We build machine-tending cells and need a seven-axis industrial arm, about 500 a year, to load castings into machine tools. Today's arms block the next machine with their elbow, and their outside cables catch on fixtures.

1. Handle 20 kg, gripper included, with its centre of mass on the tool axis and up to 100 mm ahead of the tool flange.
2. Reach at least 800 mm from the shoulder axis to the wrist centre.
3. Swing the elbow aside while the tool stays still. The elbow passes between machine columns, so it may measure at most 220 mm along its own axis, covers included.
4. Turn at least 160° each way at the base and at the tool flange.
5. Reach at least 110°/s at base and shoulder, 150°/s at the elbow and 350°/s at the tool flange.
6. Return to a taught point within ±0.2 mm.
7. Weigh no more than 135 kg, for our lifting gear.
8. Bring twelve 24 V, 1 A wires and two 6 mm air hoses to the tool. Nothing may hang outside between the foot and the tool flange.
9. Hold the load in any pose when power fails, and know its pose after a month switched off, without a homing move.
10. Stand on our plinths: four M12 anchors on a 240 mm square, floor mounting only.
11. Take our tools: 100 h7 centring rim, six M8 on an 80 mm circle, two 8 mm pins on the same circle, 120° apart, each midway between two screws.
12. Run from our controller, which holds the drives: 200 V, 2.2 kW on average, through one size 24 B heavy-duty connector. User wires arrive on a 12-pole M12 connector, air on 3/8 inch taper pipe thread.
13. Work in oil mist and swarf.
14. Come apart with hand tools, so that the drive of any joint can be changed.

---

**What the load asks of each joint**

1. The worst pose is the arm held level. With a 490 mm upper arm, a 420 mm forearm and 180 mm from wrist centre to flange, and its centre of mass 100 mm ahead of that, the payload hangs 1.19 m from the shoulder axis: 20 x 9.81 x 1.19 = 233 N m. The arm's own weight adds an estimated 210 N m, so J2 holds about 443 N m.
   - J4 holds 137 N m of payload and about 60 of arm, 197 in all. J3 sees the same with the elbow bent square.
   - J6 holds 55 + 7 = 62 N m, and so does J5 with the wrist bent.
   - J1 stands upright and J7 carries its load on its axis, so both mainly accelerate.

2. These loads fall into three groups, so three actuator sizes serve seven joints: large at J1 and J2, medium at J3 and J4, small at J5 to J7.

| | Large | Medium | Small |
|---|---|---|---|
| Motor torque, N m | 6.8 | 2.9 | 1.3 |
| Reducer | 120:1 | 120:1 | 80:1 |
| Rated / peak output, N m | 523 / 1,070 | 240 / 459 | 72 / 178 |
| Worst static load, N m | 443 | 197 | 62 |

   The rating is at most 0.7 x motor torque x ratio.

**A narrow elbow with the cables inside**

3. Roll and pitch joints alternate from the floor up. The roll joint J3, between shoulder and elbow, lets the elbow swing round while the tool stays still. 

4. At each pitch joint the two links lie side by side as drums. The inner link holds the motor and the outer one hoods the reducer. The elbow measures 77 + 55 mm to the cover faces, 27 + 35 mm for the domes and 1.6 mm for gaskets: 196 mm. A fork would carry the load on both sides, but a second bearing as wide as the first (23 mm) and a 6 mm wall need 29 mm, and only 24 are left.

5. Since nothing may hang outside, the cables go through the joints, and every actuator is built round a hollow shaft. Its bore is 50, 36 or 28 mm. A steel guard tube inside turns with the output and keeps the cables off the fast shaft; its bore is 39, 29 or 23 mm.

**An actuator that is short and has no backlash**

6. The reducer is a strain wave unit with a crossed roller output bearing. A planetary gear with only one arcminute of play would move the payload 1,190 x 0.00029 = 0.35 mm at J2 alone, nearly the whole ±0.2 mm band.

7. Reducer, frameless motor, spring-applied brake and encoder follow each other on one axis. The medium actuator is 105 mm long from output face to encoder cap.

8. Two ball bearings in the cast iron frame carry the shaft, on opposite sides of a web, so the wave generator's thrust meets a shoulder both ways. A graded shim takes up the play. An oil seal between them keeps grease from the motor.

9. The output is held by friction. At J2, twelve M8 on a 140 mm circle at 22 kN grip 12 x 22,000 x 0.15 x 0.07 = 2,770 N m, against a peak of 1,070.

10. The encoder sits on the motor shaft. A ten-pole ring with 14 bits to a pole pair gives 5 x 16,384 = 81,920 steps a turn. A battery under a lid on the base keeps the turn counts, so no homing is needed.

**Links that are closed, yet let a driver in**

11. The links are cored castings with drum walls of 4.5 to 7 mm. The five beyond J2 are aluminium A356, because J2 lifts them. The turret is ductile iron and the base cast iron; neither loads a pitch joint.

12. In the turret, upper arm and forearm, the link's own drum stands over the output screws. Some are reached through holes in the inner dome, closed by ribbed plugs. The other 18 are laid in through the cover's opening and driven through 10 mm holes in the drum wall, closed flush by rubber plugs.

13. Covers close on 1 mm nitrile gaskets. Tapped stops 0.8 mm high limit the squeeze to 20%.

**A trunk that survives the twist**

14. The trunk is made of loose fine-stranded wires, 2 mm screened torsion pairs and the two hoses, with no common jacket. A jacketed bundle would make the outer wires carry the twist for all. It is clamped once in each link, with the joint at mid travel, so the twist is equal both ways.

15. Over J1 the free length is 540 mm, so ±180° spreads to 333° a metre. Curls at J1, J4 and J6, a dip before J3 and a full turn before J5 store the length.

16. Motor and brake leads end in plugs under the covers or, at J1, behind the base's front plate, tied down on both sides. The base clamp sits on a bracket that goes in through the rear window, where a straight driver reaches its screws.

**How the pieces are made at 500 arms a year**

- Links and base: sand cast with cores, then milled. A die could not draw the rooms behind their necks. Machining stock is left on the seats.
- Covers: sand cast, faced and drilled.
- J1 ring and motor frames: sand cast iron, turned from both ends.
- Shafts: 42CrMo4 tube, turned, hardened and ground for bearings and seal lips.
- Yokes, output covers, encoder hubs and tool flange: turned steel.
- Plates, rails, bridges and bracket: laser cut, so holes and notches come with the outline.
- Encoder caps and tube bushes: moulded, since each size is needed 1,000 or 1,500 times a year.
- Bought: reducers, motors, brakes, bearings, seals, connectors, clamps and the gripper's check valve, which is packed loose and not in the model.

**Order of assembly and service**

1. Build each actuator on the bench: stator, shaft and bearings, rotor, brake, encoder, then reducer and, except at J7, output cover.
2. Screw the J1 ring to the base and drop in the first actuator.
3. Fit link and actuator in turn out to the wrist link.
4. Thread the trunk, then fit the last actuator, nose ring, tool flange and grommet.
5. Anchor the trunk in the base, then close the clamps and earth straps link by link.
6. Close the base, run all joints, and close the six covers.

**Check against the brief**

1. Payload: static torque met at every joint (table above). J5 and J6 have the least to spare, 62 of 72 N m. The output bearings' tilting load is to be confirmed with the reducer's supplier.
2. Reach: met, 490 + 420 = 910 mm.
3. Elbow: met, 196 mm, and J3 lets it swing aside.
4. Turning: ±180° at both ends, a little less at J1 once it has its fixed stops; trunk life to be tested.
5. Speed: designed for 130, 170 and 400°/s. The highest back-EMF is that of J3 and J4, 0.725 / 1.73 x 359 rad/s = 150 V, below 200 V. Torque at full speed is to be tested.
6. Repeatability: to be tested.
7. Mass: 120 kg estimated, to be weighed.
8. Tool services: met; all run inside to the flange's centre. Ahead of it the hoses hang in a loop about 175 mm deep, for which the tool must leave room. Whether the buyer's grippers do is not yet known; if not, the loop must be laid another way.
9. Holding: met by rating once the arm stands; from full speed it first runs on (see the weak spots). J2's brake gives 6.5 x 121 = 787 N m, within 30%. At its weakest that is 551 N m, 1.24 times the load; J4's then gives 1.2 times and J6's 1.5 times. A month off takes 7 x 8 µA x 720 h = 40 mAh; the count is to be tested.
10. Plinth: pattern met, four 14 mm holes on the 240 mm square. The anchors' pull in a hard stop is to be worked out and compared with what the plinth bears.
11. Tools: met, to the given pattern.
12. Supply: connectors met. Average power is to be tested: J1 and J2 together at rated torque and full speed give 2.4 kW, so the cycle must not ask that for long.
13. Oil mist and swarf: to be tested.
14. Service: met with hand tools, but the trunk has no plugs at the joints and must be drawn back to change an actuator. I accept that to keep the bores small.

**Weak spots**

- If all of J1's twist gathers on the straight stretch, the pairs see an estimated 990° a metre, against about 1,000 allowed. Over J7 the user wires have only 186 mm, so ±180° gives them 968° a metre even if it spreads evenly. Neither is shown to last: the cable makers must confirm these figures, or at least the 880° and 860° that are left if J1 and J7 are held to the 160° asked.
- At J4 to J6 the hoses flex as on an estimated radius of 16 to 21 mm, where 30 is usual. The trunk is a wearing part, but this miss stays open: before release the hoses need wider curls there, or a make rated for constant flexing at 16 mm. A split hose could make the gripper drop its casting, so a double pilot-operated check valve for 6 mm hose comes in the box with each arm. It is fitted at the gripper and keeps the closing pressure in; the manual forbids lifting a casting without it.
- If power fails at full speed, the brakes load the reducers, and a broken reducer lets the arm fall. A 12 N m brake at J2 would hold 3.3 times the load, but reach 1,452 N m against the reducer's peak of 1,070. The brakes are therefore weaker: at the top of their spread they give 1,022 N m at J1 and J2, 440 of 459 at J3 and J4, and 168 of 178 at J5 to J7. The arm stops later for it. Sinking through level at full speed with its payload, J2 runs on by an estimated 50°, and by 105° with the weakest brake. This is to be tested, and the cell's fence must allow for it. A stop button that cut the power at once would do the same, so the controller must first stop the arm with its drives, and cut the power after a set delay. The buyer has still to say whether the controller can do this and the cells have room for the run-on.
- There are no mechanical end stops; the controller limits travel. After a control fault the arm could strike someone, so J1 to J4 need fixed stops. This need is missed: their strength at full speed has to be worked out, and how far they give. J1's rotor alone carries an estimated 190 J, which the reducer's peak of 1,070 N m takes 0.18 rad, or 10°, to stop; a rigid stop would overload it. J1 then turns a little under 180°, but must keep its 160°. It still sweeps nearly the whole circle, so the cell's fence must stand clear of the arm's full reach.

**An arm that can still overrun**

The fixed stops are not yet in the model that follows, and they hold up release, as do the hoses' tight bends.

design.py (build123d, millimetres) builds the pieces and their assembly, and ends with product, the parts list, where each made piece names the folder of its shop programs. Its other words: bodies: what moves as one, the first standing still; joins: how the copies of a body hold; joints: a tree, each at 0 in the pose drawn; couples: gears, screws, belts and cables; order: each copy with the way it comes from, and how far; show: about six seconds of the product at work; stands: false if it is held, hung or bolted down; mounted: what a wall, door or bench holds; yearly: how many are made in a year; spec: the ratings, loads, sizes and flows of such a product; drives: what moves each axis; tools: tool points with their payload; unit: two parts of one bought reducer or screw; harnesses: wires and cables with their ends, holds and runs, cut to length. Part 1 of 3:

FILE: design.py
"""Seven-axis industrial arm for 20 kg, with a hollow actuator in every joint and the harness through their bores."""
import math
from collections import defaultdict
from types import SimpleNamespace as Sizes

from build123d import *


# ---------------------------------------------------------------- axes
SHOULDER_HEIGHT, UPPER_LENGTH, FOREARM_LENGTH, WRIST_LENGTH = 410, 490, 420, 180
ELBOW_ANGLE, WRIST_ANGLE = 130, 50

# ---------------------------------------------------------------- standard parts and fits
PITCH = {2.5: 0.45, 3: 0.5, 4: 0.7, 5: 0.8, 6: 1, 8: 1.25}
CLEAR = {2.5: 2.7, 3: 3.4, 4: 4.5, 5: 5.5, 6: 6.6, 8: 9}
HEAD = {2.5: 4.5, 3: 5.5, 4: 7, 5: 8.5, 6: 10, 8: 13}  # ISO 4762
KEY = {2.5: 2, 3: 2.5, 4: 3, 5: 4, 6: 5, 8: 6}
WASHER = {4: (8, 0.5), 5: (10, 1), 6: (12, 1.6), 8: (16, 1.6)}  # captive on their screws: DIN 6798 A for M4, ISO 7089 for the others
SUNK_HEAD, SINK = 6.72, 7.2  # ISO 10642 M3, and its countersink
SLIP, TURNED_PLAY, PILOT_PLAY, MOULDED_PLAY, BOND, LEAD_IN = 0.04, 0.08, 0.12, 0.2, 0.08, 0.5
BEARING_PRESS, BEARING_PLAY = 0.01, 0.02  # front journal k5, rear journal js5, both bores G6
TRACK_RELIEF, HUB_PLAY, TUBE_PRESS = 0.1, 0.02, 0.04
GASKET_T, SQUEEZED, STOP_LAND = 1, 0.8, 1.75  # a cover comes down on a stop round each screw
PIPE_D, PIPE_PITCH = 16.662, 1.337  # Rc 3/8
DOWEL_DEPTH, POST_THREAD, PANEL_THREAD, RING_THREAD = 7, 10, 10, 12


# ---------------------------------------------------------------- actuators: z = 0 seats on the link, the output looks along +z
# rated: no more than 0.7 x motor torque x ratio, and within the reducer's limit for mean torque; peak: the reducer's limit for starts and stops
# Each brake is good to 30%: at its weakest it holds 1.2 times the level arm with its payload, at its strongest it stays within the reducer's peak. Screws are class 12.9, set with thread locker. The reducers are greased for life.
# The output screws are drawn to 22, 12.5 and 8.5 kN: 160 MPa under their washers, and a grip of 2770, 1310 and 570 N m.
# The bearings stand against the two sides of the frame's web, and the wave generator's thrust (480, 290 and 150 N at peak torque) meets shoulders both ways:
# rearward through the collar and the front bearing, forward through the pressed yoke, which a snap ring secures, the rear bearing and a shim that is picked for 0.01 of preload.
# The front bearing is open to the reducer's grease, which wets the seal behind it; its bond only keeps the outer ring from creeping round.
# The coil ends are potted, and stand 2 clear of the frame and 1.5 clear of the brake.
def actuator(**given):
    a = Sizes(**given)
    a.floor = STACK_TOP + a.coil + COIL_CLEAR - COIL_NEST
    a.shim_seat = a.floor + a.bearing_w + SHIM_T
    a.seal_seat = a.shim_seat + SEAL_WEB
    a.bearing_seat = a.seal_seat + a.seal_w + 0.5
    a.boss_top = a.bearing_seat + a.bearing_w
    a.collar_top = a.boss_top + 1 + a.collar
    a.face = a.flange + a.reducer  # of the circular spline
    a.out = a.face + a.cover  # where the next link seats
    a.heads = a.flange + a.ring + a.mount_screw[0] + 2  # clear of the frame's screws
    a.stack_end = STACK_TOP - a.stack
    a.brake_top = a.stack_end - a.coil - 1.5
    a.core_top = a.brake_top - 3 * a.plate - 0.5
    a.frame_end = a.core_top - SPIGOT
    a.brake_end = a.brake_top - a.brake
    a.dust_seat = a.brake_end + 2.5 + DUST_SEAL_W
    a.rear = a.brake_end - CAP_DEPTH
    a.hub_end = a.rear + CAP_WALL + 1
    a.shaft_end = a.hub_end + HUB_STOP
    a.yoke_end = a.brake_top - 2 * a.plate - 1.5
    a.seat_end = a.yoke_end - SNAP_GROOVE - SNAP_LAND
    a.drive_d, a.drive_flats, a.hub_d = a.brake_bore - 2, a.brake_bore - 5, a.hub_seat + 6
    a.track = a.journal - TRACK_RELIEF  # the front bearing passes over it without touching
    a.frame_spigot, a.cover_spigot = a.flex + 8, a.flex + 1
    a.nose = a.face - SPIGOT + a.seal_w + 0.5
    a.seal_floor = a.nose + 0.5
    a.o_ring, a.output_o_ring = a.spline - 4, a.flex + 3  # each inside its bolt circle
    a.bush_seat = a.rear + CAP_WALL
    a.tube_start, a.tube_end = a.bush_seat, a.seal_floor + TUBE_SEAT
    a.tube_bore, a.tube_spigot = a.tube - 2 * TUBE_WALL, a.tube - 1
    a.lead_r = a.stator / 2 - a.coil + 0.5
    return a


STACK_TOP, SPIGOT, PILOT_HEIGHT, AIR_GAP, COIL_NEST = -2, 1.5, 3, 0.5, 2
SEAL_WEB, SEAL_RAMP, DUST_SEAL_W, PULLER_GROOVE = 1, 30, 4, (3, 1.2)
COIL_CLEAR, STATOR_LAND, SHIM_WIDTH, SHIM_T = 2, 1, 2.5, 0.5
SNAP_T, SNAP_WIDTH, SNAP_DEPTH, SNAP_GROOVE, SNAP_LAND = 1.5, 2.3, 0.75, 1.6, 1.6
STATOR_PIN, STATOR_PIN_ANGLE, STATOR_KEY = (3, 6), 270, 1.2
TUBE_WALL, TUBE_SEAT, MOUTH_R = 1.5, 7, 2
CAP_DEPTH, CAP_WALL, CAP_EAR, CAP_COLLAR, CAP_FLOAT = 11.5, 1.5, 2, (5, 1), 0.5
BUSH_WALL, BUSH_LIP, BUSH_PLAY, BUSH_FLANGE = 1.5, 1.5, 0.5, 2.8
UNIT_ANGLES, FRAME_DOWEL = (0, 180), (90,)
PLUG_ANGLES, BRAKE_ANGLES, CAP_ANGLES, SPACER_ANGLES = (45, 135, 225, 315), (70, 190, 310), (108, 220, 332), (20, 110, 200, 290)
BOARD_ANGLE, MOTOR_LEAD_ANGLE, BRAKE_LEAD_ANGLE, BRAKE_LEAD_D = 40, 138, 166, 3
HUB_LENGTH, HUB_FLANGE, HUB_STOP, POLE_RING_WIDTH, POLE_RING_T, POLES = 10, 1, 3.6, 7.5, 2, 10
SET_SCREW, SET_SCREW_ANGLES, SET_SCREW_Z, SHAFT_FLAT = (3, 4), (180, 270), 6.3, 0.5
BOARD_T, BOARD_POST, BOARD_GAP = 1.6, 2, 1.5
BOARD_OUTLINE = [(-33, 0), (33, 0), (33, 6), (17, 19), (-17, 19), (-33, 6)]
ENCODER_NETS = ("+5V", "GND", "DATA+", "DATA-", "SCREEN", "BAT+", "BAT-")
BOARD_HOLES, BOARD_SOCKET, BOARD_SENSOR = [(-28, 4), (28, 4)], (0, 14.5), (0, 4.5)
SOCKET_WINDOW, SOCKET_BAY, FOAM_T, FOAM_SQUEEZED = (13, 5.4), 22, 1.5, 1

LARGE = actuator(
    name="Large", gear=45, ratio=120, rated=523, peak=1070, torque=6.8, brake_torque=6.5, amps=8, wire="AWG16", plug="Mini-Fit 2x4", lead_d=6,
    od=190, flange=12, body=164, seat=12, mount_circle=178, mount_angles=range(15, 360, 30), mount_screw=(6, 55), unit_screw=(6, 40),
    ring=32, reducer=52, spline=156, flex=115, out_circle=140, out_angles=range(15, 360, 30), out_screw=(8, 35), cover=9, pilot=92, web=12, dowel=(6, 20), out_dowel=(270,), cover_angles=(30, 210),
    bore=50, journal=60, bearing="6812", bearing_d=78, bearing_w=10, seal_d=72, seal_w=7, collar=7, plug_circle=73, plug_screw=(4, 16), tube=42,
    yoke_seat=57, press=0.035, hub_seat=55, stator=140, stack=22, gap_d=108, coil=8, nest=16, rotor_bore=92, brake=24, brake_bore=70, plate=3.5, brake_circle=151, brake_screw=(4, 16),
    grams=dict(flexspline=2400, spline=3150, wave=840, stator=1600, rotor=400, brake=1840, coil=330, disc=130, inner=30, outer=75, poles=17, snap=5))
MEDIUM = actuator(
    name="Medium", gear=32, ratio=120, rated=240, peak=459, torque=2.9, brake_torque=2.8, amps=4, wire="AWG20", plug="Micro-Fit 2x4", lead_d=4.5,
    od=142, flange=8, body=120, seat=11, mount_circle=131, mount_angles=range(15, 360, 30), mount_screw=(5, 40), unit_screw=(5, 30),
    ring=23, reducer=34, spline=114, flex=82, out_circle=100, out_angles=[22.5 * k for k in range(16) if k % 8], out_screw=(6, 25), cover=6, pilot=68, web=7, dowel=(5, 16), out_dowel=(281,), cover_angles=(0, 180),
    bore=36, journal=45, bearing="6809", bearing_d=58, bearing_w=7, seal_d=52, seal_w=4, collar=5, plug_circle=54, plug_screw=(3, 10), tube=32,
    yoke_seat=42, press=0.03, hub_seat=40, stator=100, stack=18, gap_d=76, coil=5, nest=12, rotor_bore=62, brake=19, brake_bore=55, plate=2.5, brake_circle=110, brake_screw=(3, 12),
    grams=dict(flexspline=1050, spline=1100, wave=220, stator=620, rotor=190, brake=770, coil=105, disc=45, inner=15, outer=25, poles=13, snap=3.5))
SMALL = actuator(
    name="Small", gear=25, ratio=80, rated=72, peak=178, torque=1.3, brake_torque=1.6, amps=2, wire="AWG22", plug="Micro-Fit 2x4", lead_d=4,
    od=110, flange=7, body=92, seat=10, mount_circle=101, mount_angles=[22.5 + 45 * k for k in range(8)], mount_screw=(4, 35), unit_screw=(4, 25),
    ring=19, reducer=29, spline=86, flex=62, out_circle=75, out_angles=range(0, 360, 30), out_screw=(5, 20), cover=6, pilot=52, web=7, dowel=(4, 16), out_dowel=(285,), cover_angles=(15, 195),
    bore=28, journal=35, bearing="6807", bearing_d=47, bearing_w=7, seal_d=42, seal_w=4, collar=4, plug_circle=43, plug_screw=(3, 8), tube=26,
    yoke_seat=33, press=0.025, hub_seat=32, stator=78, stack=14, gap_d=58, coil=4, nest=10, rotor_bore=48, brake=16, brake_bore=42, plate=2, brake_circle=84.5, brake_screw=(3, 10),
    grams=dict(flexspline=580, spline=500, wave=85, stator=310, rotor=80, brake=400, coil=45, disc=22, inner=11, outer=18, poles=11, snap=2.7))
ACTUATORS = (LARGE, MEDIUM, SMALL)
# J7's motor runs at 5400 rpm and has fewer turns: 0.43 N m an ampere, 141 V of back-EMF, and 735 W out of the 1040 VA that it may draw.
FAST = Sizes(**vars(SMALL) | dict(name="Fast", amps=3))

# ---------------------------------------------------------------- links: origin on the pitch axis, barrel along +z, cover on +y
# drum: the cover's radius; flank: its corners (across, along, radius); barrel: (radius, along, corner radius); crown: the cover's height along it
# clamp: the harness clamp's (size, across, along) at its screw; earth: (across, along, heading) of each lug; bridge: (across, along) of its two posts; deck: the posts' height
# pairs: (across, along, height over the deck, heading toward the actuator) of each plug pair, on the bridge's tongue or, with the corner that its ear is at, on a rail
# tapped: (angle, y, thread, height of its boss) on the drum
LIP, PAD, COVER_WALL, END_SLOPE, BOSS_R, BOSS_DEPTH = 1.5, 1.5, 4, 0.6, 6.5, 18
WRIST_FLANK = 8  # the wrist cover's side wall, which the trunk's curl bears on
J1_SEAT, J1_TURN, J3_SEAT, J5_SEAT, FLANGE_T = 165, 270, 280, 244, 16
J7_SEAT = WRIST_LENGTH - FLANGE_T - SMALL.face
J2_FACE, J4_FACE, J6_FACE = -1, 3, 6
TURRET = Sizes(
    name="Turret", pitch=LARGE, roll=LARGE, face=J2_FACE, joint=SHOULDER_HEIGHT - J1_SEAT - LARGE.out, wall=6, skirt=98,
    drum=101, flank=[(79.5, 30, 30), (79.5, 163, 12)], back=J2_FACE + PAD, rim=83, edge=5, blend=9,
    barrel=[(0, 122), (22, 122, 400), (104.5, 126, 42), (104.5, 222), (106, 224), (106, 243)], ceiling=129, plug=134,
    crown=[(0, 26), (70, 26), (130, 25), (163, 22)], full=0.35, boss=(90, 36),
    screws=[(0, -94), (61, -71), (93, -12), (72, 78), (72, 135)], screw=(5, 16), tapped=[],
    clamp=(18, 17, 97), bridge=(55, 97), earth=[(55, 83, 240), (-55, 83, 10)], deck=73, pairs={"motor": (33, 2, 0, 270)})
SHOULDER = Sizes(
    name="Shoulder link", pitch=LARGE, roll=MEDIUM, face=-J2_FACE, joint=J3_SEAT, wall=7, skirt=98,
    drum=111, flank=[(76, 146, 28)], back=2.5, rim=94, edge=9, blend=19,
    barrel=[(0, 121), (82, 124, 14), (82, 178), (84.5, 180), (84.5, 200), (82, 202), (82, 232), (71, 233), (71, J3_SEAT)],
    chamber=[(0, 128), (75, 131, 9), (75, 216, 6), (63, 228, 6), (63, 258), (57, 262)],
    crown=[(0, 26), (90, 25), (125, 23), (146, 16)], full=0.9, boss=(92, 33),
    screws=[(34, 138), (81, 99), (97, 42), (99, -32), (64, -82), (0, -104)], screw=(5, 16), tapped=[(180, 47, 8, 0)],
    clamp=(17, 17, 86), bridge=None, earth=[(44, 76, 100), (-44, 76, 300)], deck=89,
    pairs={"motor": (43, 139, -52, 60, -1, -1), "encoder": (-43, 139, -52, 120, -1, 1)})
UPPER_ARM = Sizes(
    name="Upper arm", pitch=MEDIUM, roll=MEDIUM, face=J4_FACE, joint=UPPER_LENGTH - J3_SEAT - MEDIUM.out, wall=6, skirt=73,
    drum=80, flank=[(68, 20, 110), (68, 217, 22)], back=J4_FACE + PAD, rim=77, edge=6, blend=14,
    barrel=[(0, 124), (89, 124, 72), (89, 255)], ceiling=131, plug=140,
    crown=[(0, 27), (80, 23), (165, 23), (217, 12)], full=0.3, boss=None,
    screws=[(0, -73), (63, -36), (65, 38), (61, 100), (61, 166), (45, 209)], screw=(5, 16), tapped=[(12, 22, 6, 5.5)],
    clamp=(16, 15.5, 73), bridge=(55, 73), earth=[(55, 59, 240), (-55, 59, 10)], deck=68, pairs={"motor": (25, -3, 0, 270)})
ELBOW = Sizes(
    name="Elbow link", pitch=MEDIUM, roll=SMALL, face=-J4_FACE, joint=J5_SEAT, wall=6, skirt=77,
    drum=86, flank=[(58, 146, 150), (55, 202, 14)], back=-1, rim=55, edge=5, blend=20,
    barrel=[(0, 149), (65, 152, 26), (65, 232), (62, 232), (62, J5_SEAT)],
    chamber=[(0, 155), (59, 158, 20), (59, 222, 4), (43, 230)],
    crown=[(0, 35), (85, 29), (145, 32), (202, 14)], full=0.3, boss=None,
    screws=[(40, -68), (79, 0), (65, 74), (52, 140)], screw=(5, 16), tapped=[],
    clamp=(15, 44, 59), bridge=None, earth=[(0, 70, 70), (-22, 63, 330)], deck=55, pairs={"motor": (39, 128, -39, 90, -1, 1)})
FOREARM = Sizes(
    name="Forearm", pitch=SMALL, roll=SMALL, face=J6_FACE, joint=FOREARM_LENGTH - J5_SEAT - SMALL.out, wall=5, skirt=57,
    drum=61, flank=[(46, 20, 50), (46, 140, 9)], back=J6_FACE + PAD, rim=60, edge=4, blend=8,
    barrel=[(0, 75), (12, 75, 50), (52, 90, 14), (52, 112, 30), (61.5, 140, 20), (61.5, 157), (65, 160), (65, 174.5)], ceiling=84, plug=92,
    crown=[(0, 27), (60, 25), (140, 11)], full=0.25, boss=None,
    screws=[(27, -47), (54, -3), (39.5, 70), (38, 131)], screw=(4, 12), tapped=[],
    clamp=(14, 14.5, 57), bridge=(32, 57), earth=[(35, 43, 240), (-35, 43, 10)], deck=57.5, pairs={"motor": (19, -3, 0, 270)})
WRIST = Sizes(
    name="Wrist link", pitch=SMALL, roll=SMALL, face=-J6_FACE, joint=J7_SEAT, wall=4.5, skirt=56.5,
    drum=63.5, flank=[(62, 86, 20)], back=-4, rim=53, edge=3, blend=4,
    barrel=[(0, 65), (34, 66, 40), (67, 80, 14), (67, 134), (64, 140)],
    chamber=[(0, 69.5), (33, 70.5, 35), (62, 83, 9), (62, 114, 3), (43, 114)],
    crown=[(0, 24), (50, 23), (86, 14)], full=0.25, boss=None,
    screws=[(29, -49), (56, 22), (46, 78)], screw=(4, 12), tapped=[(0, 33, 6, 0)],
    clamp=(13, -11, 42), bridge=None, earth=[(11, 43, 150)], deck=51, pairs={"motor": (19, 65, -2, 0, 1, -1)})
LINKS = (TURRET, SHOULDER, UPPER_ARM, ELBOW, FOREARM, WRIST)
INNER_LINKS = (TURRET, UPPER_ARM, FOREARM)  # these hold a pitch actuator; the others hood its reducer
# A straight driver reaches the output screws on the cover's side through the drum's wall; each hole is closed flush by a mitred plug in the arm's colour
DRIVER_HOLE, FLUSH_LENGTH, FLUSH_SQUEEZE, FLUSH_MITRES = 10, 7, 0.5, (0, 14, 28, 38)
BARREL_PLUGS = {"Upper arm": (178, 168, 217, 8), "Forearm": (113, 320, 125, 6)}  # the barrel's diameter, angle, along, thread
PLUG_SPARE = 3  # of thread beyond a screw plug's length
ACCESS_SLOT = (292.5, 22.5)  # joins two of the holes in the upper arm's dome: its start and its arc
BRIDGE_WIDTH, BRIDGE_T, POST_R, EAR_R, EAR_DEPTH = 14, 3, 5.5, 7.5, 14
BRIDGES = {"Turret": "Long bridge", "Upper arm": "Middle bridge", "Forearm": "Short bridge"}
RAIL_WIDTH, RAIL_T, RAIL_EAR, TIE_SPAN, TIE_NOTCH = 8, 2, (12, 14), 42, (4, 1)  # a plug pair lies between two ties
CLAMP_WIDTH, CLAMP_T, CLAMP_LINER, CLAMP_LEG, CLAMP_LEGS_T = 12, 0.8, 1.5, 7.5, 1.8  # rubber-lined P-clips for M5

# ---------------------------------------------------------------- base
FOOT, FOOT_T, ANCHOR_SQUARE, ANCHOR_D, ANCHOR_SEAT, ANCHOR_SEAT_Z = 276, 20, 240, 14, 25, 18.5
FOOT_DOWELS, FOOT_DOWEL_D = [(x, y) for x in (-84, 84) for y in (-125, 125)], 10
FOOT_JACKS = [(x, y) for x in (-62, 62) for y in (-127, 127)]
FOOT_WAIST, FOOT_WAIST_T, PRY_NOTCH, PRY_ANGLES = 96, 17, (70, 20, 4), (0, 90, 270)
PIP_CIRCLE, PIP_ANGLES, BOX_THREAD = 245, (135, 225, 270), (-178, 40)
BASE_TOP, BASE_R, BASE_FRONT, BASE_FLOOR, BASE_BORE, BASE_BLEND = 98, 127, 131, 9, 200, 3
BOX_BACK, BOX_HALF, BOX_TOP, BOX_WALL = -194, 130, 168, 8
WINDOW, WINDOW_Z, PLATE, PLATE_T = (204, 112), 86, (236, 144), 4
PLATE_SCREWS = [(u, v) for u in (-110, -37, 37, 110) for v in (-64, 64)]
FRONT_PLATE, FRONT_WINDOW, FRONT_Z = (140, 78), (106, 42), 52
FRONT_SCREWS = [(u, v) for u in (-63, 0, 63) for v in (-31, 31)]
SOCKET_AT, SOCKET_CUT, SOCKET_SCREWS = (0, 22), (112, 36), (130, 32)  # heavy-duty bulkhead housing, size 24 B
USER_AT, USER_D, AIR_AT, AIR_D, EARTH_AT, LUG_T = (-60, -30), 16, [(25, -30), (60, -30)], 22, (-20, -40), 0.8
LID_AT, LID, LID_T, LID_HOLE, LID_SCREWS = (-163, -58), (50, 70), 2, (30, 46), (38, 58)
BASE_DECK, BATTERY = 28, (36, 18, 38)
# A rib on the floor faces the rear window, through which a straight driver reaches the earth screws and those of the trunk's bracket with the arm built
RIB_X, RIB_SIDES, RIB_T, RIB_TOP, RIB_SCREW_Z, BRACKET_SCREWS, RIB_EARTH = -79, (-24, 48), 16, 48, 41, (-16, 0), (40, 22)
BRACKET_T, BRACKET_R, BRACKET_SHELF, BRACKET_FOOT, BRACKET_EDGE = 3, 3, (-62, -29), 12, 7.5
CLIP_T, CLIP_R, CLIP_GAP, CLIP_MOUTH, CLIP_LENGTH, CLIP_PLAY = 0.5, 2, 17.8, 10, 16, 0.6
BASE = Sizes(name="Base", clamp=(18, 38, -35), bridge=None, pairs={"motor": (0, 102, 0, 180, 1, 1), "encoder": (0, 102, 26, 180, -1, 1)})
RING_D, RING_T, RING_BODY, RING_CIRCLE, RING_ANGLES, RING_SEAT = 248, 13, 209, 233, range(15, 360, 30), 6.5
RING_JACKS, RING_PLUG = (60, 240), (98, 34)

FLANGE_D, FLANGE_NECK, NECK_D, FLANGE_BORE, TOOL_CIRCLE, TOOL_ANGLES, TOOL_THREAD = 100, 4, 90, 27, 80, range(15, 360, 60), 12
TOOL_DOWEL_ANGLES, TOOL_DOWEL, FLANGE_SEAT, FLANGE_DOWEL_DEPTH, FLANGE_DOWEL_FLOAT = (45, 165), (8, 10), 9, 12, 0.5
GROMMET_H, GROMMET_WEB, GROMMET_SQUEEZE = 4.5, 2, 0.4
HOSE_HOLES, HOSE_HOLE_D, WIRE_HOLE, WIRE_HOLE_D = [(6.5, -1.5), (-6.5, -1.5)], 5.9, (0, 0), 4
NOSE_START, NOSE_END, NOSE_D, NOSE_SEAT = 13, 38, 125, 5

UP, DOWN = (Align.CENTER, Align.CENTER, Align.MIN), (Align.CENTER, Align.CENTER, Align.MAX)
FLIP = Rot(0, 180, 0)
BACK_FACE = Plane((BOX_BACK, 0, WINDOW_Z), x_dir=(0, -1, 0), z_dir=(-1, 0, 0)).location
FRONT_FACE = Plane((FOOT / 2, 0, FRONT_Z), x_dir=(0, 1, 0), z_dir=(1, 0, 0)).location
LID_FACE = Pos(*LID_AT, BOX_TOP + 1)
RIB_FACE = Plane((RIB_X, 0, RIB_SCREW_Z), x_dir=(0, 1, 0), z_dir=(-1, 0, 0)).location
BOX_SIDE = Pos(BOX_THREAD[0], -BOX_HALF, BOX_THREAD[1]) * Rot(90, 0, 0)


# ================================================================ features
def polar(d, angles):
    return [(d / 2 * math.cos(math.radians(t)), d / 2 * math.sin(math.radians(t))) for t in angles]


def corners(size):
    return [(u * size[0] / 2, v * size[1] / 2) for u, v in ((1, 1), (-1, 1), (-1, -1), (1, -1))]


def both_sides(points):
    return [*points, *[(-u, v) for u, v in points[::-1] if u]]


def spots(points, z=0, on=Location(), turn=Location()):
    return [on * Pos(x, y, z) * turn for x, y in points]


def side(y):
    """The plane of a link's cover, at y: x across the link, y along it, z outward."""
    return Plane((0, y, 0), x_dir=(-1, 0, 0), z_dir=(0, 1, 0)).location


def radial(d, angle, z):
    """A place on a cylinder, looking outward."""
    return Rot(0, 0, angle) * Pos(d / 2, 0, z) * Rot(0, 90, 0)


def nearest(sketch, x, y):
    return sketch.vertices().sort_by_distance((x, y, 0))[0]


def polygon(points):
    """A face through (x, y) or (x, y, corner radius)."""
    with BuildSketch(mode=Mode.PRIVATE) as shape:
        with BuildLine():
            Polyline(*[p[:2] for p in points], close=True)
        make_face()
        for x, y, radius in (p for p in points if len(p) == 3):
            fillet(nearest(shape, x, y), radius)
    return shape.sketch


def chamfered(points):
    """The outline with each corner (r, z, chamfer) cut off."""
    out = []
    for before, here, after in zip(points[-1:] + points, points, points[1:] + points[:1]):
        for other in (before, after) if len(here) == 3 else ():
            share = here[2] / math.dist(here[:2], other[:2])
            out.append((here[0] + (other[0] - here[0]) * share, here[1] + (other[1] - here[1]) * share))
        if len(here) == 2:
            out.append(here)
    return out


def turn(profile, on=Location(), mode=Mode.ADD):
    """Revolves the (r, z) outline about the z of 'on'."""
    revolve(on * (Plane.YZ * polygon(profile)), Axis.Z.located(on), mode=mode)


def drill(places, d, depth):
    with Locations(*places):
        Cylinder(d / 2, depth, align=DOWN, mode=Mode.SUBTRACT)


def tap(places, d, depth):
    """A blind thread, with two pitches of core hole under it."""
    drill(places, d, depth)
    drill(places, d - PITCH[d], depth + 2 * PITCH[d])


def stops(places, d, depth):
    """Tapped stops that stand through a gasket, locate it and limit its squeeze"""
    with Locations(*places):
        Cylinder(d / 2 + STOP_LAND, SQUEEZED, align=UP)
    tap([at * Pos(0, 0, SQUEEZED) for at in places], d, depth)


def ream(places, d, depth):
    """A blind dowel hole, with room under the reamer."""
    drill(places, d, depth)
    drill(places, d - 0.2, depth + 0.6)


def band(inner, outer, z0, z1):
    return [(inner / 2, z0), (outer / 2, z0), (outer / 2, z1), (inner / 2, z1)]


# ================================================================ links
def outline(link, grow=0):
    """The keyhole shape of a link's cover."""
    r, (u, v, waist) = link.drum, link.flank[0]
    if math.hypot(u, v) < r:
        flank = [(u, math.sqrt(r * r - u * u), waist), *link.flank[1:]]
    else:
        touch = math.atan2(v, u) - math.acos(r / math.hypot(u, v))
        flank = [(r * math.cos(touch), r * math.sin(touch), 0), *link.flank]
    with BuildSketch(mode=Mode.PRIVATE) as shape:
        with BuildLine():
            tail = Polyline(*both_sides([p[:2] for p in flank]))
            ThreePointArc(tail @ 1, (0, -r), tail @ 0)
        make_face()
        for x, y, radius in flank:
            if radius:
                fillet([nearest(shape, x, y), nearest(shape, -x, y)], radius)
        if grow:
            offset(amount=grow)
    return shape.sketch


def tail_of(link):
    return link.flank[-1][1]


def bossed(link, reach):
    """Drum and barrel, blended into one body; the drum runs on to y = reach."""
    with BuildPart(mode=Mode.PRIVATE) as body:
        extrude(side(link.back) * outline(link, LIP), reach - link.back, dir=(0, 1, 0))
        fillet(body.faces().sort_by(Axis.Y)[0].edges(), link.edge)
        turn([*link.barrel, (0, link.barrel[-1][1])], Rot(0, 0, 180))
        fillet(body.edges(Select.NEW), link.blend)
    return body.part


def notch_end(link):
    """Where the cover's flat ends along the barrel."""
    return tail_of(link) + LIP + 1


def cover_flat(link):
    """What is taken off the drum and the barrel to seat the cover."""
    end = notch_end(link) + link.blend + 5
    with BuildPart(mode=Mode.PRIVATE) as cut:
        with Locations((0, link.rim, end)):
            Box(400, 200, 500, align=(Align.CENTER, Align.MIN, Align.MAX))
        with Locations((0, 0, notch_end(link))):
            Cylinder(max(r for r, z, *_ in link.barrel if z < end) + 0.5, 100, align=UP, mode=Mode.SUBTRACT)
    return cut.part


def drum_threads(link):
    """Mouth, size and boss height of the tapped holes in a drum."""
    return [(Rot(0, 90 + angle, 0) * Pos(0, y, link.drum + LIP + boss), d, boss) for angle, y, d, boss in link.tapped]


def lugs(link):
    """The small boss on a drum."""
    return [Solid.make_cone(10, 6, 9, Plane(at * Pos(0, 0, -9))) for at, _, boss in drum_threads(link) if boss]


def skin(link):
    with BuildPart(mode=Mode.PRIVATE) as body:
        add([bossed(link, 150), *lugs(link)])
        add(cover_flat(link), mode=Mode.SUBTRACT)
    return body.part


def hood(a, skirt, end, stock):
    """The room round a reducer, from the pilot bore of the link that it drives back to z = end of the actuator."""
    return [(0, end), (skirt - stock, end), (skirt - stock, a.heads), (skirt - 4, a.heads), (a.spline / 2 + 3, a.heads + 1), (a.spline / 2 + 3, a.out - stock),
            (a.pilot / 2 - stock, a.out - stock), (a.pilot / 2 - stock, a.out + a.web + 4), (0, a.out + a.web + 4)]


def pitch_seat(link):
    """Where the pitch actuator lies in a link; its +y points along the link."""
    return side(link.face) * FLIP if link in INNER_LINKS else side(link.face)


def roll_seat(link):
    """Where the roll actuator lies in a link; its +y points to the cover."""
    return Pos(0, 0, link.joint + link.roll.out) * FLIP if link in INNER_LINKS else Pos(0, 0, link.joint)


def head_room(a):
    """Radius and height of the recess that the heads of the output screws lie in."""
    across, thick = WASHER[a.out_screw[0]]
    return (a.out_circle + across) / 2 + 1, math.ceil(a.out_screw[0] + thick + 0.4)


def access_d(a):
    return WASHER[a.out_screw[0]][0] + 1.5


def driver_holes(link):
    """Where the axes of the output screws on the cover's side come out of the drum, and how far its wall slopes there."""
    radius = link.drum + LIP
    return [(x, y, -math.sqrt(radius ** 2 - x * x), math.degrees(math.asin(x / radius))) for x, y in polar(link.roll.out_circle, link.roll.out_angles) if y > link.face]


def driver_depth(link, y):
    """The forearm's lowest holes run on through the back of the actuator's seat."""
    return 2 * link.drum - 5 if y - DRIVER_HOLE / 2 < link.face + link.pitch.seat else 2 * link.wall + 2


def barrel_threads(link):
    """Mouth and size of the plugged thread in a barrel."""
    return [(radial(*at), d) for name, (*at, d) in BARREL_PLUGS.items() if name == link.name]


def posts(link):
    """Places, height and thread of the posts for the earth screws, the clamp or its bridge, and the plug rails."""
    earth = [at[:2] for at in link.earth]
    if link.bridge:
        return [(earth + both_sides([link.bridge]), link.deck, 4)]
    return [(earth, link.deck, 4), ([link.clamp[1:]], link.deck, 5), *[([(u, v)], link.deck + w, 4) for u, v, w in rail_posts(link)]]


def pair_seat(pair):
    """The middle of a plug pair's carrier, underneath; x points toward the actuator."""
    return Pos(*pair[:3]) * Rot(0, 0, pair[3])


def rail_seat(pair):
    """A rail lies either way round and either side up, with its ear on its post."""
    along, across = pair[4:]
    return pair_seat(pair) * Plane((0, 0, RAIL_T * (along != across)), x_dir=(along, 0, 0), z_dir=(0, 0, along * across)).location


def rail_posts(link):
    return [tuple((pair_seat(pair) * Pos(pair[4] * RAIL_EAR[0], pair[5] * RAIL_EAR[1])).position) for pair in link.pairs.values()]


def hollow(link, stock=0):
    """The cored room inside a link, with 'stock' left on the faces that are machined"""
    p, r, top = link.pitch, link.roll, link.rim + 10
    with BuildPart(mode=Mode.PRIVATE) as room:
        extrude(side(link.back + link.wall) * outline(link, LIP - link.wall), top - link.back - link.wall, dir=(0, 1, 0))
        fillet(room.faces().sort_by(Axis.Y)[0].edges(), 3)
        if link in INNER_LINKS:
            turn([(0, -p.seat), (p.od / 2 + 8, -p.seat, 3), (p.od / 2 + 8, 0), (0, 0)], pitch_seat(link), Mode.SUBTRACT)
            turn([(0, -60), (link.skirt + 4, -60), (link.skirt + 4, r.out + r.web + 2, 8), (0, r.out + r.web + 2)], roll_seat(link), Mode.SUBTRACT)
        else:
            turn([(0, -5), (link.skirt + 4, -5), (link.skirt + 4, p.out + p.web + 1, 12), (0, p.out + p.web + 1)], pitch_seat(link), Mode.SUBTRACT)
            with BuildSketch(Plane(pitch_seat(link))):
                Circle(link.drum + 5)
                with Locations((0, 0.6 * link.skirt)):
                    Rectangle(400, 200, align=(Align.CENTER, Align.MIN), mode=Mode.SUBTRACT)
            extrude(amount=p.out + p.web - 4, mode=Mode.SUBTRACT)
        tops = [at for points, *_ in posts(link) for at in points]
        foot = link.deck - EAR_DEPTH if link.bridge else link.back
        for points, height, _ in posts(link):
            with Locations(*spots(points, on=side(foot))):
                Cylinder(POST_R, height + stock - foot, align=UP, mode=Mode.SUBTRACT)
        if link in INNER_LINKS:
            with BuildSketch(Plane(side(foot))):  # ears on the side walls carry the posts, and leave the way to the output screws free
                for u, v in tops:
                    SlotCenterPoint((u + math.copysign(15, u), v), (u, v), 2 * EAR_R)
            extrude(amount=EAR_DEPTH - PAD, mode=Mode.SUBTRACT)
            turn(band(0, p.body - 2 * stock, -p.seat - 1, 10), pitch_seat(link))
            ceiling, inner = link.ceiling, (r.out_circle - access_d(r)) / 2 - 4.5
            turn([(0, ceiling), (inner, ceiling, 12), (inner, link.joint - r.web - 2), (0, link.joint - r.web - 2)])
            # Half of the output screws are driven through holes in the dome, on the reducer's bolt circle
            # The others are laid in through channels that are open to the cover's side
            for x, y in polar(r.out_circle, r.out_angles):
                end = link.barrel[0][1] - link.blend if y < link.face else link.joint - r.web - sum(r.out_screw) - 3
                with Locations((x, y, end)):
                    Cylinder(access_d(r) / 2, link.joint - r.web - 2 - end, align=UP)
            if link is UPPER_ARM:
                with BuildSketch(Plane.XY.offset(link.plug - 0.5)):
                    SlotArc(CenterArc((0, 0), r.out_circle / 2, *ACCESS_SLOT, mode=Mode.PRIVATE), access_d(r) + 1)
                extrude(amount=-20)
        else:
            turn([*link.chamber, (0, link.chamber[-1][1])])
            turn(band(0, r.body - 2 * stock, link.chamber[-1][1] - 12, link.barrel[-1][1] + 10))
            with Locations((0, link.rim - link.wall, tail_of(link) + LIP - link.wall)):
                Box(400, 50, 2 * link.wall + 1, align=(Align.CENTER, Align.MIN, Align.MIN), mode=Mode.SUBTRACT)
        with Locations(*spots(both_sides(link.screws), on=side(link.rim - BOSS_DEPTH))):
            Cylinder(BOSS_R, 60, align=UP, mode=Mode.SUBTRACT)
        if link in INNER_LINKS:
            turn(hood(r, link.skirt, link.joint + r.out - link.barrel[-1][1] - 10, stock), roll_seat(link))
        else:
            turn(hood(p, link.skirt, -10, stock), pitch_seat(link))
    return room.part


def lead_in(d, on):
    """Chamfers the mouth of a bore that opens along the z of 'on'."""
    with Locations(on):
        Cone(d / 2 - LEAD_IN, d / 2 + LEAD_IN, 2 * LEAD_IN, align=DOWN, mode=Mode.SUBTRACT)


def frame_holes(a, on):
    """What an actuator's frame asks of the face that carries it."""
    lead_in(a.body, on)
    tap(spots(polar(a.mount_circle, a.mount_angles), on=on), a.mount_screw[0], a.seat + 1)
    ream(spots(polar(a.mount_circle, FRAME_DOWEL), on=on), a.dowel[0], DOWEL_DEPTH)


def output_holes(a, on):
    """What an actuator's output asks of the link that it drives."""
    lead_in(a.pilot, on * Pos(0, 0, a.out) * FLIP)
    drill(spots(polar(a.out_circle, a.out_angles), a.out, on, FLIP), CLEAR[a.out_screw[0]], a.web + 1)
    drill(spots(polar(a.out_circle, a.out_dowel), a.out, on, FLIP), a.dowel[0], a.web + 2)


def rim_thread(link):
    return link.screw[1] - link.screw[0] + 1


def make_link(link):
    p, r = link.pitch, link.roll
    with BuildPart() as casting:
        add(skin(link))
        if link in INNER_LINKS:
            turn(band(0, p.od + 2, -PAD - 1, 0), pitch_seat(link))
        add(hollow(link), mode=Mode.SUBTRACT)
        if link in INNER_LINKS:
            radius, height = head_room(r)
            turn(band(0, 2 * radius, r.out + r.web, r.out + r.web + height), roll_seat(link), Mode.SUBTRACT)
            frame_holes(p, pitch_seat(link))
            output_holes(r, roll_seat(link))
            for x, y, z, _ in driver_holes(link):
                drill([Pos(x, y, z - DRIVER_HOLE) * FLIP], DRIVER_HOLE, DRIVER_HOLE + driver_depth(link, y))
        else:
            if link.barrel[-1][1] > link.joint:
                turn(band(0, r.od + 2, 0, 20), roll_seat(link), Mode.SUBTRACT)
            drill(spots(polar(p.out_circle, p.out_angles), p.out + p.web + 2, pitch_seat(link)), access_d(p), 2)
            frame_holes(r, roll_seat(link))
            output_holes(p, pitch_seat(link))
        stops(spots(both_sides(link.screws), on=side(link.rim)), link.screw[0], rim_thread(link))
        for points, height, d in posts(link):
            tap(spots(points, on=side(height)), d, POST_THREAD)
        for at, d, _ in drum_threads(link):
            tap([at], d, d + 1)
        for at, d in barrel_threads(link):
            tap([at * Pos(0, 0, 2)], d, 2 + d + PLUG_SPARE)
    return casting.part


def make_flush_plug(mitre):
    """A length of rubber cord, cut to the slope of the drum."""
    with BuildPart() as plug:
        Cylinder((DRIVER_HOLE + FLUSH_SQUEEZE) / 2, 2 * FLUSH_LENGTH)
        split(bisect_by=Plane(Rot(0, mitre, 0)), keep=Keep.BOTTOM)
    return plug.part


# ================================================================ covers
def dome(link, inset=0, wall=0):
    """A cover's body, lofted through arches that stand on its outline and rise to its crown."""
    r, tail = link.drum - inset, tail_of(link) - inset
    rim = outline(link, -inset).face().outer_wire()
    flank = sorted((p for p in rim.positions([k / 900 for k in range(900)]) if p.X > 5 and p.Y < tail - 0.3), key=lambda p: p.Y)
    rows = [(-v, h) for v, h in link.crown[:0:-1]] + link.crown
    crown = Edge.make_spline([Vector(v, h - wall) for v, h in rows], parameters=[v for v, h in rows]).geom_adaptor()
    shoulder = 0.6 + 0.5 * link.full
    arch = both_sides([(1, 0), (0.98, shoulder), (0.5 + 0.45 * link.full, 1.6 - shoulder / 2)])
    sections = []
    for half, v, _ in (flank[k * (len(flank) - 1) // 24] for k in range(25)):
        height = crown.Value(max(v, 0)).Y() * (half / r if v < 0 else 1) ** (1 - link.full / 2)
        lean = (END_SLOPE + 0.15) * ((v + r) / (tail + r)) ** 2 - 0.15
        poles = [Vector(a * half, v - lean * b * height, b * height) for a, b in arch]
        sections.append(Wire([Edge.make_bezier(*poles), Edge.make_line(poles[-1], poles[0])]))
    return Solid.make_loft(sections)


def button(radius, height):
    """The round swelling over a large joint's bore."""
    with BuildPart(mode=Mode.PRIVATE) as swelling:
        with BuildSketch(Plane.XZ):
            with BuildLine():
                Polyline((0, height), (0, 5), (radius - 10, 5), (radius, 7))
                TangentArc((0, height), (radius, 7), tangent=(1, 0))
            make_face()
        revolve(axis=Axis.Z)
    return swelling.part


def cover_room(link):
    boss = HEAD[link.screw[0]] / 2 + 5
    with BuildPart() as room:
        add(dome(link, WRIST_FLANK if link is WRIST else COVER_WALL + 1, COVER_WALL))
        if link.boss:
            add(button(link.boss[0] - 8, link.boss[1] - COVER_WALL))
        with Locations(*both_sides(link.screws)):
            Cone(boss, boss + 2.5, 40, align=UP, mode=Mode.SUBTRACT)
    return room.part


def cover_skin(link):
    d = link.screw[0]
    rim, pocket = outline(link).face().outer_wire(), HEAD[d] + 3
    with BuildSketch() as recesses:
        for u, v in both_sides(link.screws):
            way = rim.closest_points((u, v, 0))[0] - Vector(u, v)
            SlotCenterPoint(Vector(u, v) + way, Vector(u, v) + way * 2, pocket)
    with BuildPart() as cover:
        add(dome(link))
        if link.boss:
            add(button(*link.boss))
        extrude(Pos(0, 0, d + 1) * recesses.sketch, 40, taper=-2, mode=Mode.SUBTRACT)
    return cover.part


def make_cover(link):
    d = link.screw[0]
    with BuildPart() as cover:
        add(cover_skin(link))
        add(cover_room(link), mode=Mode.SUBTRACT)
        drill(spots(both_sides(link.screws), d + 2), HEAD[d] + 1, 2)
        drill(spots(both_sides(link.screws), d), CLEAR[d], d)
    return cover.part


def make_gasket(link):
    with BuildPart() as gasket:
        with BuildSketch():
            add(outline(link, 0.8))
            add(outline(link, -COVER_WALL - 1.5), mode=Mode.SUBTRACT)
            with Locations(*both_sides(link.screws)):
                Circle(BOSS_R)
                Circle(link.screw[0] / 2 + STOP_LAND + 0.3, mode=Mode.SUBTRACT)
        extrude(amount=GASKET_T)
    return gasket.part


def tie_strip(root=0):
    """A strip along x, notched for two ties, and 'root' longer toward -x."""
    with BuildSketch(mode=Mode.PRIVATE) as strip:
        with Locations((-root / 2, 0)):
            RectangleRounded(TIE_SPAN + 10 + root, RAIL_WIDTH, 1.5)
        with GridLocations(TIE_SPAN, RAIL_WIDTH, 2, 2):
            RectangleRounded(TIE_NOTCH[0], 2 * TIE_NOTCH[1], 0.5, mode=Mode.SUBTRACT)
    return strip.sketch


def make_plug_rail():
    with BuildPart() as rail:
        with BuildSketch():
            add(tie_strip())
            with Locations((RAIL_EAR[0], RAIL_EAR[1] / 2 + 1)):
                RectangleRounded(10, RAIL_EAR[1] + 8, 2)
            with Locations(RAIL_EAR):
                Circle(CLEAR[4] / 2, mode=Mode.SUBTRACT)
        extrude(amount=RAIL_T)
    return rail.part


def make_bridge(link):  # carries the harness clamp, and the plug pair on its tongue
    u, v, _, heading = link.pairs["motor"]
    with BuildPart() as bridge:
        with BuildSketch():
            RectangleRounded(2 * link.bridge[0] + 10, BRIDGE_WIDTH, 3)
            add(Pos(u, v - link.bridge[1]) * Rot(0, 0, heading) * tie_strip(link.bridge[1] - v - TIE_SPAN / 2 - 5))
            with GridLocations(2 * link.bridge[0], 1, 2, 1):
                Circle(CLEAR[4] / 2, mode=Mode.SUBTRACT)
            with Locations((link.clamp[1], 0)):
                Circle(5 / 2, mode=Mode.SUBTRACT)
        extrude(amount=BRIDGE_T)
    return bridge.part


# ================================================================ base
def block(shape, height, edge):
    """A drafted block on the floor, with a rounded top edge."""
    with BuildPart(mode=Mode.PRIVATE) as body:
        extrude(shape, height, dir=(0, 0, 1))
        draft(body.faces().sort_by(Axis.Z)[1:-1], Plane.XY, 1.5)
        fillet(body.faces().sort_by(Axis.Z)[-1].edges(), edge)
    return body.part


def base_skin(stock=0):
    with BuildSketch() as tub:
        Circle(BASE_R + 3)
        RectangleRounded(2 * BASE_FRONT, 164, 10)
        fillet([v for v in tub.vertices() if abs(v.X) < BASE_R - 10], 25)
    with BuildSketch() as neck:
        with Locations((BOX_BACK + 20, 0)):
            RectangleRounded(100, 178, 10, align=(Align.MIN, Align.CENTER))
    with BuildSketch() as box:
        add(polygon([(BOX_BACK - 2, -BOX_HALF, 9), (-150, -BOX_HALF, 14), (-100, -84), (-100, 84), (-150, BOX_HALF, 14), (BOX_BACK - 2, BOX_HALF, 9)]))
        Circle(BASE_R + 5, mode=Mode.SUBTRACT)
        fillet(box.vertices().group_by(Axis.X)[-1], 11)
    with BuildSketch() as foot:
        RectangleRounded(FOOT, FOOT, 22)
    with BuildSketch() as pads:
        add(foot.sketch)
        Rectangle(FOOT_WAIST, 2 * FOOT, mode=Mode.SUBTRACT)
    with BuildPart() as body:
        add(block(foot.sketch, FOOT_WAIST_T, 3))
        add(block(tub.sketch, BASE_TOP - 2, 4))
        fillet(body.edges(Select.NEW), BASE_BLEND)
        add([*[block(pad, FOOT_T, 2.5) for pad in pads.faces()], block(neck.sketch, BASE_TOP - 2, 4), block(box.sketch, BOX_TOP, 4)])
        turn([(0, BASE_TOP - 8), (BASE_R - 1.5, BASE_TOP - 8), (BASE_R - 2, BASE_TOP + stock), (0, BASE_TOP + stock)])
        with BuildSketch(Plane.XY.offset(BASE_TOP - 7)):
            with Locations(*polar(PIP_CIRCLE, PIP_ANGLES)):
                Circle(5)
        extrude(amount=7 + stock, taper=1.5)
        with BuildSketch(Plane(LID_FACE).offset(-5)):
            RectangleRounded(LID[0] + 2, LID[1] + 2, 5)
        extrude(amount=5 + stock, taper=2)
        for face, (width, height) in ((BACK_FACE, PLATE), (FRONT_FACE, FRONT_PLATE)):
            with BuildSketch(Plane(face).offset(stock)):
                with Locations((0, -face.position.Z)):
                    Rectangle(width + 2, face.position.Z + height / 2 + 1, align=(Align.CENTER, Align.MIN))
            extrude(amount=-10 - stock)
        split(bisect_by=Plane.YZ.offset(BOX_BACK - stock))
    return body.part


def base_posts():
    """The tops of the posts for J1's plug rails, just inside the front window."""
    return [(v, -u, BASE_DECK + w) for u, v, w in rail_posts(BASE)]


def on_rib(places, z=0):
    return spots([(y, 0) for y in places], z, RIB_FACE)

def base_hollow(stock=0):
    with BuildPart() as room:
        turn([(0, BASE_FLOOR), (BASE_R - 9, BASE_FLOOR, 8), (BASE_R - 9, BASE_TOP - 34, 8), (BASE_BORE / 2 - stock, BASE_TOP - 18 + stock * 16 / 18),
              (BASE_BORE / 2 - stock, BASE_TOP + 10), (0, BASE_TOP + 10)])
        with BuildSketch(Plane.YZ.offset(BOX_BACK + 12)):
            with Locations((0, BASE_FLOOR + 1)):
                RectangleRounded(140, BASE_TOP - BASE_FLOOR - 21, 8, align=(Align.CENTER, Align.MIN))
        extrude(amount=BASE_FRONT - BOX_BACK - 22)
        with BuildSketch(Plane.XY.offset(BASE_FLOOR)):
            half = BOX_HALF - BOX_WALL - 3
            add(polygon([(BOX_BACK + 11, -half, 4), (-154, -half, 6), (-124, -89), (-124, 89), (-154, half, 6), (BOX_BACK + 11, half, 4)]))
            Circle(BASE_R + 8 + BOX_WALL, mode=Mode.SUBTRACT)
        extrude(amount=BOX_TOP - BOX_WALL - BASE_FLOOR)
        with BuildSketch(Plane(BACK_FACE)):
            RectangleRounded(*WINDOW, 10)
        extrude(amount=14, both=True)
        with BuildSketch(Plane(FRONT_FACE)):
            RectangleRounded(*FRONT_WINDOW, 10)
        extrude(amount=20, both=True)
        with BuildSketch(Plane(LID_FACE)):
            RectangleRounded(*LID_HOLE, 6)
        extrude(amount=12, both=True)
        for x, y, top in base_posts():
            with Locations((x, y)):
                Cylinder(POST_R, top + stock, align=UP, mode=Mode.SUBTRACT)
        with BuildSketch(Plane.YZ.offset(RIB_X + 1)):
            add(polygon([(RIB_SIDES[0], 0), (RIB_SIDES[1], 0), (RIB_SIDES[1], RIB_TOP, 4), (RIB_SIDES[0], RIB_TOP, 4)]))
        extrude(amount=RIB_T - 1, mode=Mode.SUBTRACT)
        with BuildSketch(Plane(RIB_FACE).offset(stock)):
            with Locations((sum(RIB_SIDES) / 2, 0)):
                RectangleRounded(RIB_SIDES[1] - RIB_SIDES[0], 2 * (RIB_TOP - RIB_SCREW_Z), 4)
        extrude(amount=-stock - 2, mode=Mode.SUBTRACT)
    return room.part


def make_base():
    with BuildPart() as base:
        add(base_skin())
        add(base_hollow(), mode=Mode.SUBTRACT)
        lead_in(BASE_BORE, Pos(0, 0, BASE_TOP))
        tap(spots(polar(RING_CIRCLE, RING_ANGLES), BASE_TOP), 6, RING_THREAD)
        ream(spots(polar(RING_CIRCLE, FRAME_DOWEL), BASE_TOP), 6, DOWEL_DEPTH)
        anchors = spots(corners((ANCHOR_SQUARE, ANCHOR_SQUARE)), FOOT_T)
        drill(anchors, ANCHOR_SEAT, FOOT_T - ANCHOR_SEAT_Z)
        drill(anchors, ANCHOR_D, FOOT_T)
        drill(spots(FOOT_DOWELS, FOOT_T), FOOT_DOWEL_D, FOOT_T)
        drill(spots(FOOT_JACKS, FOOT_T), 8, FOOT_T)
        stops(spots(PLATE_SCREWS, on=BACK_FACE) + spots(FRONT_SCREWS, on=FRONT_FACE) + spots(corners(LID_SCREWS), on=LID_FACE), 4, PANEL_THREAD)
        tap(on_rib(BRACKET_SCREWS), 5, POST_THREAD)
        tap(on_rib(RIB_EARTH) + [Pos(*at) for at in base_posts()], 4, POST_THREAD)
        tap([BOX_SIDE], 5, 7)
        with BuildSketch():
            with Locations(*[Rot(0, 0, angle) * Pos(FOOT / 2, 0) for angle in PRY_ANGLES]):
                SlotOverall(*PRY_NOTCH[:2], rotation=90)
        extrude(amount=PRY_NOTCH[2], mode=Mode.SUBTRACT)
    return base.part


def bracket_upright(top):
    """The (y, z) outline of the trunk bracket's upright, which reaches z = top under the shelf."""
    (outer, inner), near, far, high = BRACKET_SHELF, BRACKET_SCREWS[0] - BRACKET_EDGE, BRACKET_SCREWS[1] + BRACKET_EDGE, RIB_SCREW_Z + BRACKET_EDGE
    relief = BASE_DECK - BRACKET_T - BRACKET_R - 1.5
    return [(outer, BRACKET_FOOT, 2), (far, BRACKET_FOOT, 2), (far, high, 3), (near, high, 3), (near, relief, 1), (inner, relief, 1), (inner, top), (outer, top)]


def make_trunk_bracket():
    """The base's clamp is closed on it outside the base; it then goes in through the rear window with the trunk"""
    back, bend, end = RIB_X - BRACKET_T, BRACKET_R + BRACKET_T, BASE.clamp[2] + BRACKET_EDGE
    low = BASE_DECK - bend - 0.2
    with BuildPart() as bracket:
        extrude(Plane.YZ.offset(back) * polygon(bracket_upright(low)), BRACKET_T, dir=(1, 0, 0))
        shelf = polygon([(back, low), (RIB_X, low), (RIB_X, BASE_DECK - BRACKET_T, BRACKET_R), (end, BASE_DECK - BRACKET_T), (end, BASE_DECK), (back, BASE_DECK, bend)])
        extrude(Plane.XZ.offset(-BRACKET_SHELF[0]) * shelf, BRACKET_SHELF[1] - BRACKET_SHELF[0], dir=(0, 1, 0))
        drill(on_rib(BRACKET_SCREWS, BRACKET_T), CLEAR[5], BRACKET_T)
        drill([Pos(BASE.clamp[2], -BASE.clamp[1], BASE_DECK)], 5, BRACKET_T)
    return bracket.part


def j1_ring_profile():
    top = J1_SEAT - BASE_TOP
    return chamfered([(BASE_BORE / 2 - 6, -5), ((BASE_BORE - PILOT_PLAY) / 2, -5, LEAD_IN), ((BASE_BORE - PILOT_PLAY) / 2, 0), (RING_D / 2, 0, 0.5), (RING_D / 2, RING_T, 1),
                      (RING_BODY / 2 + 5, RING_T), (RING_BODY / 2 + 5, RING_T + 3), (RING_BODY / 2, RING_T + 6), (RING_BODY / 2, top, 1),
                      (LARGE.body / 2, top, LEAD_IN), (LARGE.body / 2, top - 18), (BASE_BORE / 2 - 6, top - 24)])


def make_j1_ring():
    with BuildPart() as ring:
        turn(j1_ring_profile())
        screws = spots(polar(RING_CIRCLE, RING_ANGLES), RING_T)
        drill(screws, HEAD[6] + 1, RING_T - RING_SEAT)
        drill(screws, CLEAR[6], RING_T)
        drill(spots(polar(RING_CIRCLE, FRAME_DOWEL), RING_T), 6, RING_T)
        drill(spots(polar(RING_CIRCLE, RING_JACKS), RING_T), 6, RING_T)
        drill([radial(RING_BODY, *RING_PLUG)], 8, 15)
        frame_holes(LARGE, Pos(0, 0, J1_SEAT - BASE_TOP) * Rot(0, 0, J1_TURN))
    return ring.part


def socket_screws():
    return [(SOCKET_AT[0] + u, SOCKET_AT[1] + v) for u, v in corners(SOCKET_SCREWS)]


def make_connector_plate():
    with BuildPart() as plate:
        with BuildSketch():
            RectangleRounded(*PLATE, 6)
            with Locations(SOCKET_AT):
                RectangleRounded(*SOCKET_CUT, 3, mode=Mode.SUBTRACT)
            for points, d in ((PLATE_SCREWS, CLEAR[4]), ([USER_AT], USER_D + 0.4), (AIR_AT, AIR_D + 0.4), ([*socket_screws(), EARTH_AT], 4)):
                with Locations(*points):
                    Circle(d / 2, mode=Mode.SUBTRACT)
        extrude(amount=PLATE_T)
    return plate.part


def make_frame_gasket(size, opening, screws):
    with BuildPart() as gasket:
        with BuildSketch():
            RectangleRounded(*size, 5)
            RectangleRounded(*opening, 6, mode=Mode.SUBTRACT)
            with Locations(*screws):
                Circle(2 + STOP_LAND + 0.3, mode=Mode.SUBTRACT)
        extrude(amount=GASKET_T)
    return gasket.part


def make_plate_gasket():
    return make_frame_gasket(PLATE, WINDOW, PLATE_SCREWS)


def make_lid_gasket():
    return make_frame_gasket(LID, LID_HOLE, corners(LID_SCREWS))


def make_front_gasket():
    return make_frame_gasket(FRONT_PLATE, FRONT_WINDOW, FRONT_SCREWS)


def make_lid(size, screws):
    with BuildPart() as lid:
        with BuildSketch():
            RectangleRounded(*size, 5)
            with Locations(*screws):
                Circle(CLEAR[4] / 2, mode=Mode.SUBTRACT)
        extrude(amount=LID_T)
    return lid.part


def make_battery_lid():
    return make_lid(LID, corners(LID_SCREWS))


def make_battery_clip():  # the battery slides in from the side
    def trough(grow):
        half, low, high, r = CLIP_GAP / 2 + grow, CLIP_T - grow, CLIP_T + BATTERY[2] + CLIP_PLAY + grow, CLIP_R + grow
        return polygon([(half, low, r), (half, high, r), (-half, high, r), (-half, low, r)])

    with BuildPart() as clip:
        with BuildSketch(Plane.XZ):
            add(trough(CLIP_T))
            add(trough(0), mode=Mode.SUBTRACT)
            with Locations((0, BATTERY[2])):
                Rectangle(CLIP_MOUTH, 10, mode=Mode.SUBTRACT)
        extrude(amount=CLIP_LENGTH / 2, both=True)
    return clip.part


def make_front_plate():
    return make_lid(FRONT_PLATE, FRONT_SCREWS)


# ================================================================ actuator pieces
def frame_profile(a, stock=0):
    pilot, boss, seat, spigot = (a.body - PILOT_PLAY) / 2, a.bearing_d / 2 + 4, (a.bearing_d + BEARING_PLAY) / 2 - stock, (a.frame_spigot - SLIP) / 2 + stock
    web = a.seal_d / 2 - 1.5
    return chamfered([(a.stator / 2, a.frame_end, LEAD_IN), (a.body / 2 - 0.3, a.frame_end, LEAD_IN), (a.body / 2 - 0.3, -a.seat - 1), (pilot, -a.seat), (pilot, 0),
                      (a.od / 2, 0, 0.5), (a.od / 2, a.flange, 0.5), (spigot, a.flange), (spigot, a.flange + SPIGOT, 0.3), (boss, a.flange + SPIGOT), (boss, a.boss_top, 0.5),
                      (seat, a.boss_top, 0.3), (seat, a.bearing_seat), (a.seal_d / 2, a.bearing_seat, 0.3), (a.seal_d / 2, a.seal_seat), (web, a.seal_seat),
                      (web, a.shim_seat), (seat, a.shim_seat), (seat, a.floor, 0.3),
                      (a.stator / 2 - STATOR_LAND, a.floor), (a.stator / 2 - STATOR_LAND, STACK_TOP), (a.stator / 2, STACK_TOP)])


def nest_circle(a):
    """The middle of the groove in the flange that the coil ends nest in."""
    return a.stator - 2 * STATOR_LAND - 0.2 - a.nest


def stator_pin_seat(a, d):
    return radial(d, STATOR_PIN_ANGLE, a.stack_end + STATOR_PIN[0])


def make_frame(a):
    with BuildPart() as frame:
        turn(frame_profile(a))
        turn(band(nest_circle(a) - a.nest, nest_circle(a) + a.nest, a.floor, a.floor + COIL_NEST), mode=Mode.SUBTRACT)
        drill([stator_pin_seat(a, a.body)], STATOR_PIN[0], (a.body - a.stator) / 2 + 1)
        drill(spots(polar(a.mount_circle, a.mount_angles), a.flange), CLEAR[a.mount_screw[0]], a.flange)
        drill(spots(polar(a.mount_circle, UNIT_ANGLES), a.flange), a.unit_screw[0], a.flange)
        drill(spots(polar(a.mount_circle, FRAME_DOWEL), a.flange), a.dowel[0], a.flange)
        tap(spots(polar(a.brake_circle, BRAKE_ANGLES), a.frame_end, turn=FLIP), a.brake_screw[0], brake_thread(a))
    return frame.part


def brake_seat(a):
    return a.brake_end + a.brake_screw[0] + 0.5


def brake_thread(a):
    return brake_seat(a) + a.brake_screw[1] - a.frame_end + 1.5


def shaft_profile(a, stock=0):
    """From the rear: the seats of encoder hub, yoke and rear bearing, the seal's track, the front bearing's seat, the collar, and the nose with a ramp for the output seal's lip."""
    hub, yoke, journal, track, front = (d / 2 + stock for d in (a.hub_seat - HUB_PLAY, a.yoke_seat + a.press, a.journal, a.track, a.journal + BEARING_PRESS))
    if stock:  # the track is sunk by grinding
        journal = track = front
    collar, ramp = a.plug_circle / 2 + a.plug_screw[0] + 1, a.seal_w / 2
    tip = journal - ramp * math.tan(math.radians(SEAL_RAMP))
    return chamfered([(a.bore / 2, a.shaft_end, 0.3), (hub, a.shaft_end, LEAD_IN), (hub, a.seat_end - 1), (yoke, a.seat_end), (yoke, a.floor), (journal, a.floor, 0.3),
                      *dict.fromkeys([(journal, a.shim_seat), (track, a.shim_seat), (track, a.bearing_seat), (front, a.bearing_seat)]),
                      (front, a.boss_top), (a.journal / 2 + 1.7, a.boss_top), (a.journal / 2 + 1.7, a.boss_top + 1), (collar, a.boss_top + 1, 0.3),
                      (collar, a.collar_top, 0.3), (journal, a.collar_top), (journal, a.nose - ramp), (tip, a.nose), (a.bore / 2, a.nose, 0.3)])


def flat_end(a):
    return a.hub_end + SET_SCREW_Z + 2


def snap_groove(a):
    """Its whole width lies open behind the yoke."""
    return a.yoke_seat - 2 * SNAP_DEPTH, a.yoke_seat + 1, a.yoke_end - SNAP_GROOVE, a.yoke_end


def make_shaft(a):
    with BuildPart() as shaft:
        turn(shaft_profile(a))
        turn(band(*snap_groove(a)), mode=Mode.SUBTRACT)
        drill(spots(polar(a.plug_circle, PLUG_ANGLES), a.collar_top), a.plug_screw[0], a.collar)
        with Locations(*[Rot(0, 0, angle) * Pos(a.hub_seat / 2 - SHAFT_FLAT, 0, flat_end(a)) for angle in SET_SCREW_ANGLES]):  # flats for the hub's set screws
            Box(2, a.hub_seat, HUB_LENGTH, align=(Align.MIN, Align.CENTER, Align.MAX), mode=Mode.SUBTRACT)
    return shaft.part
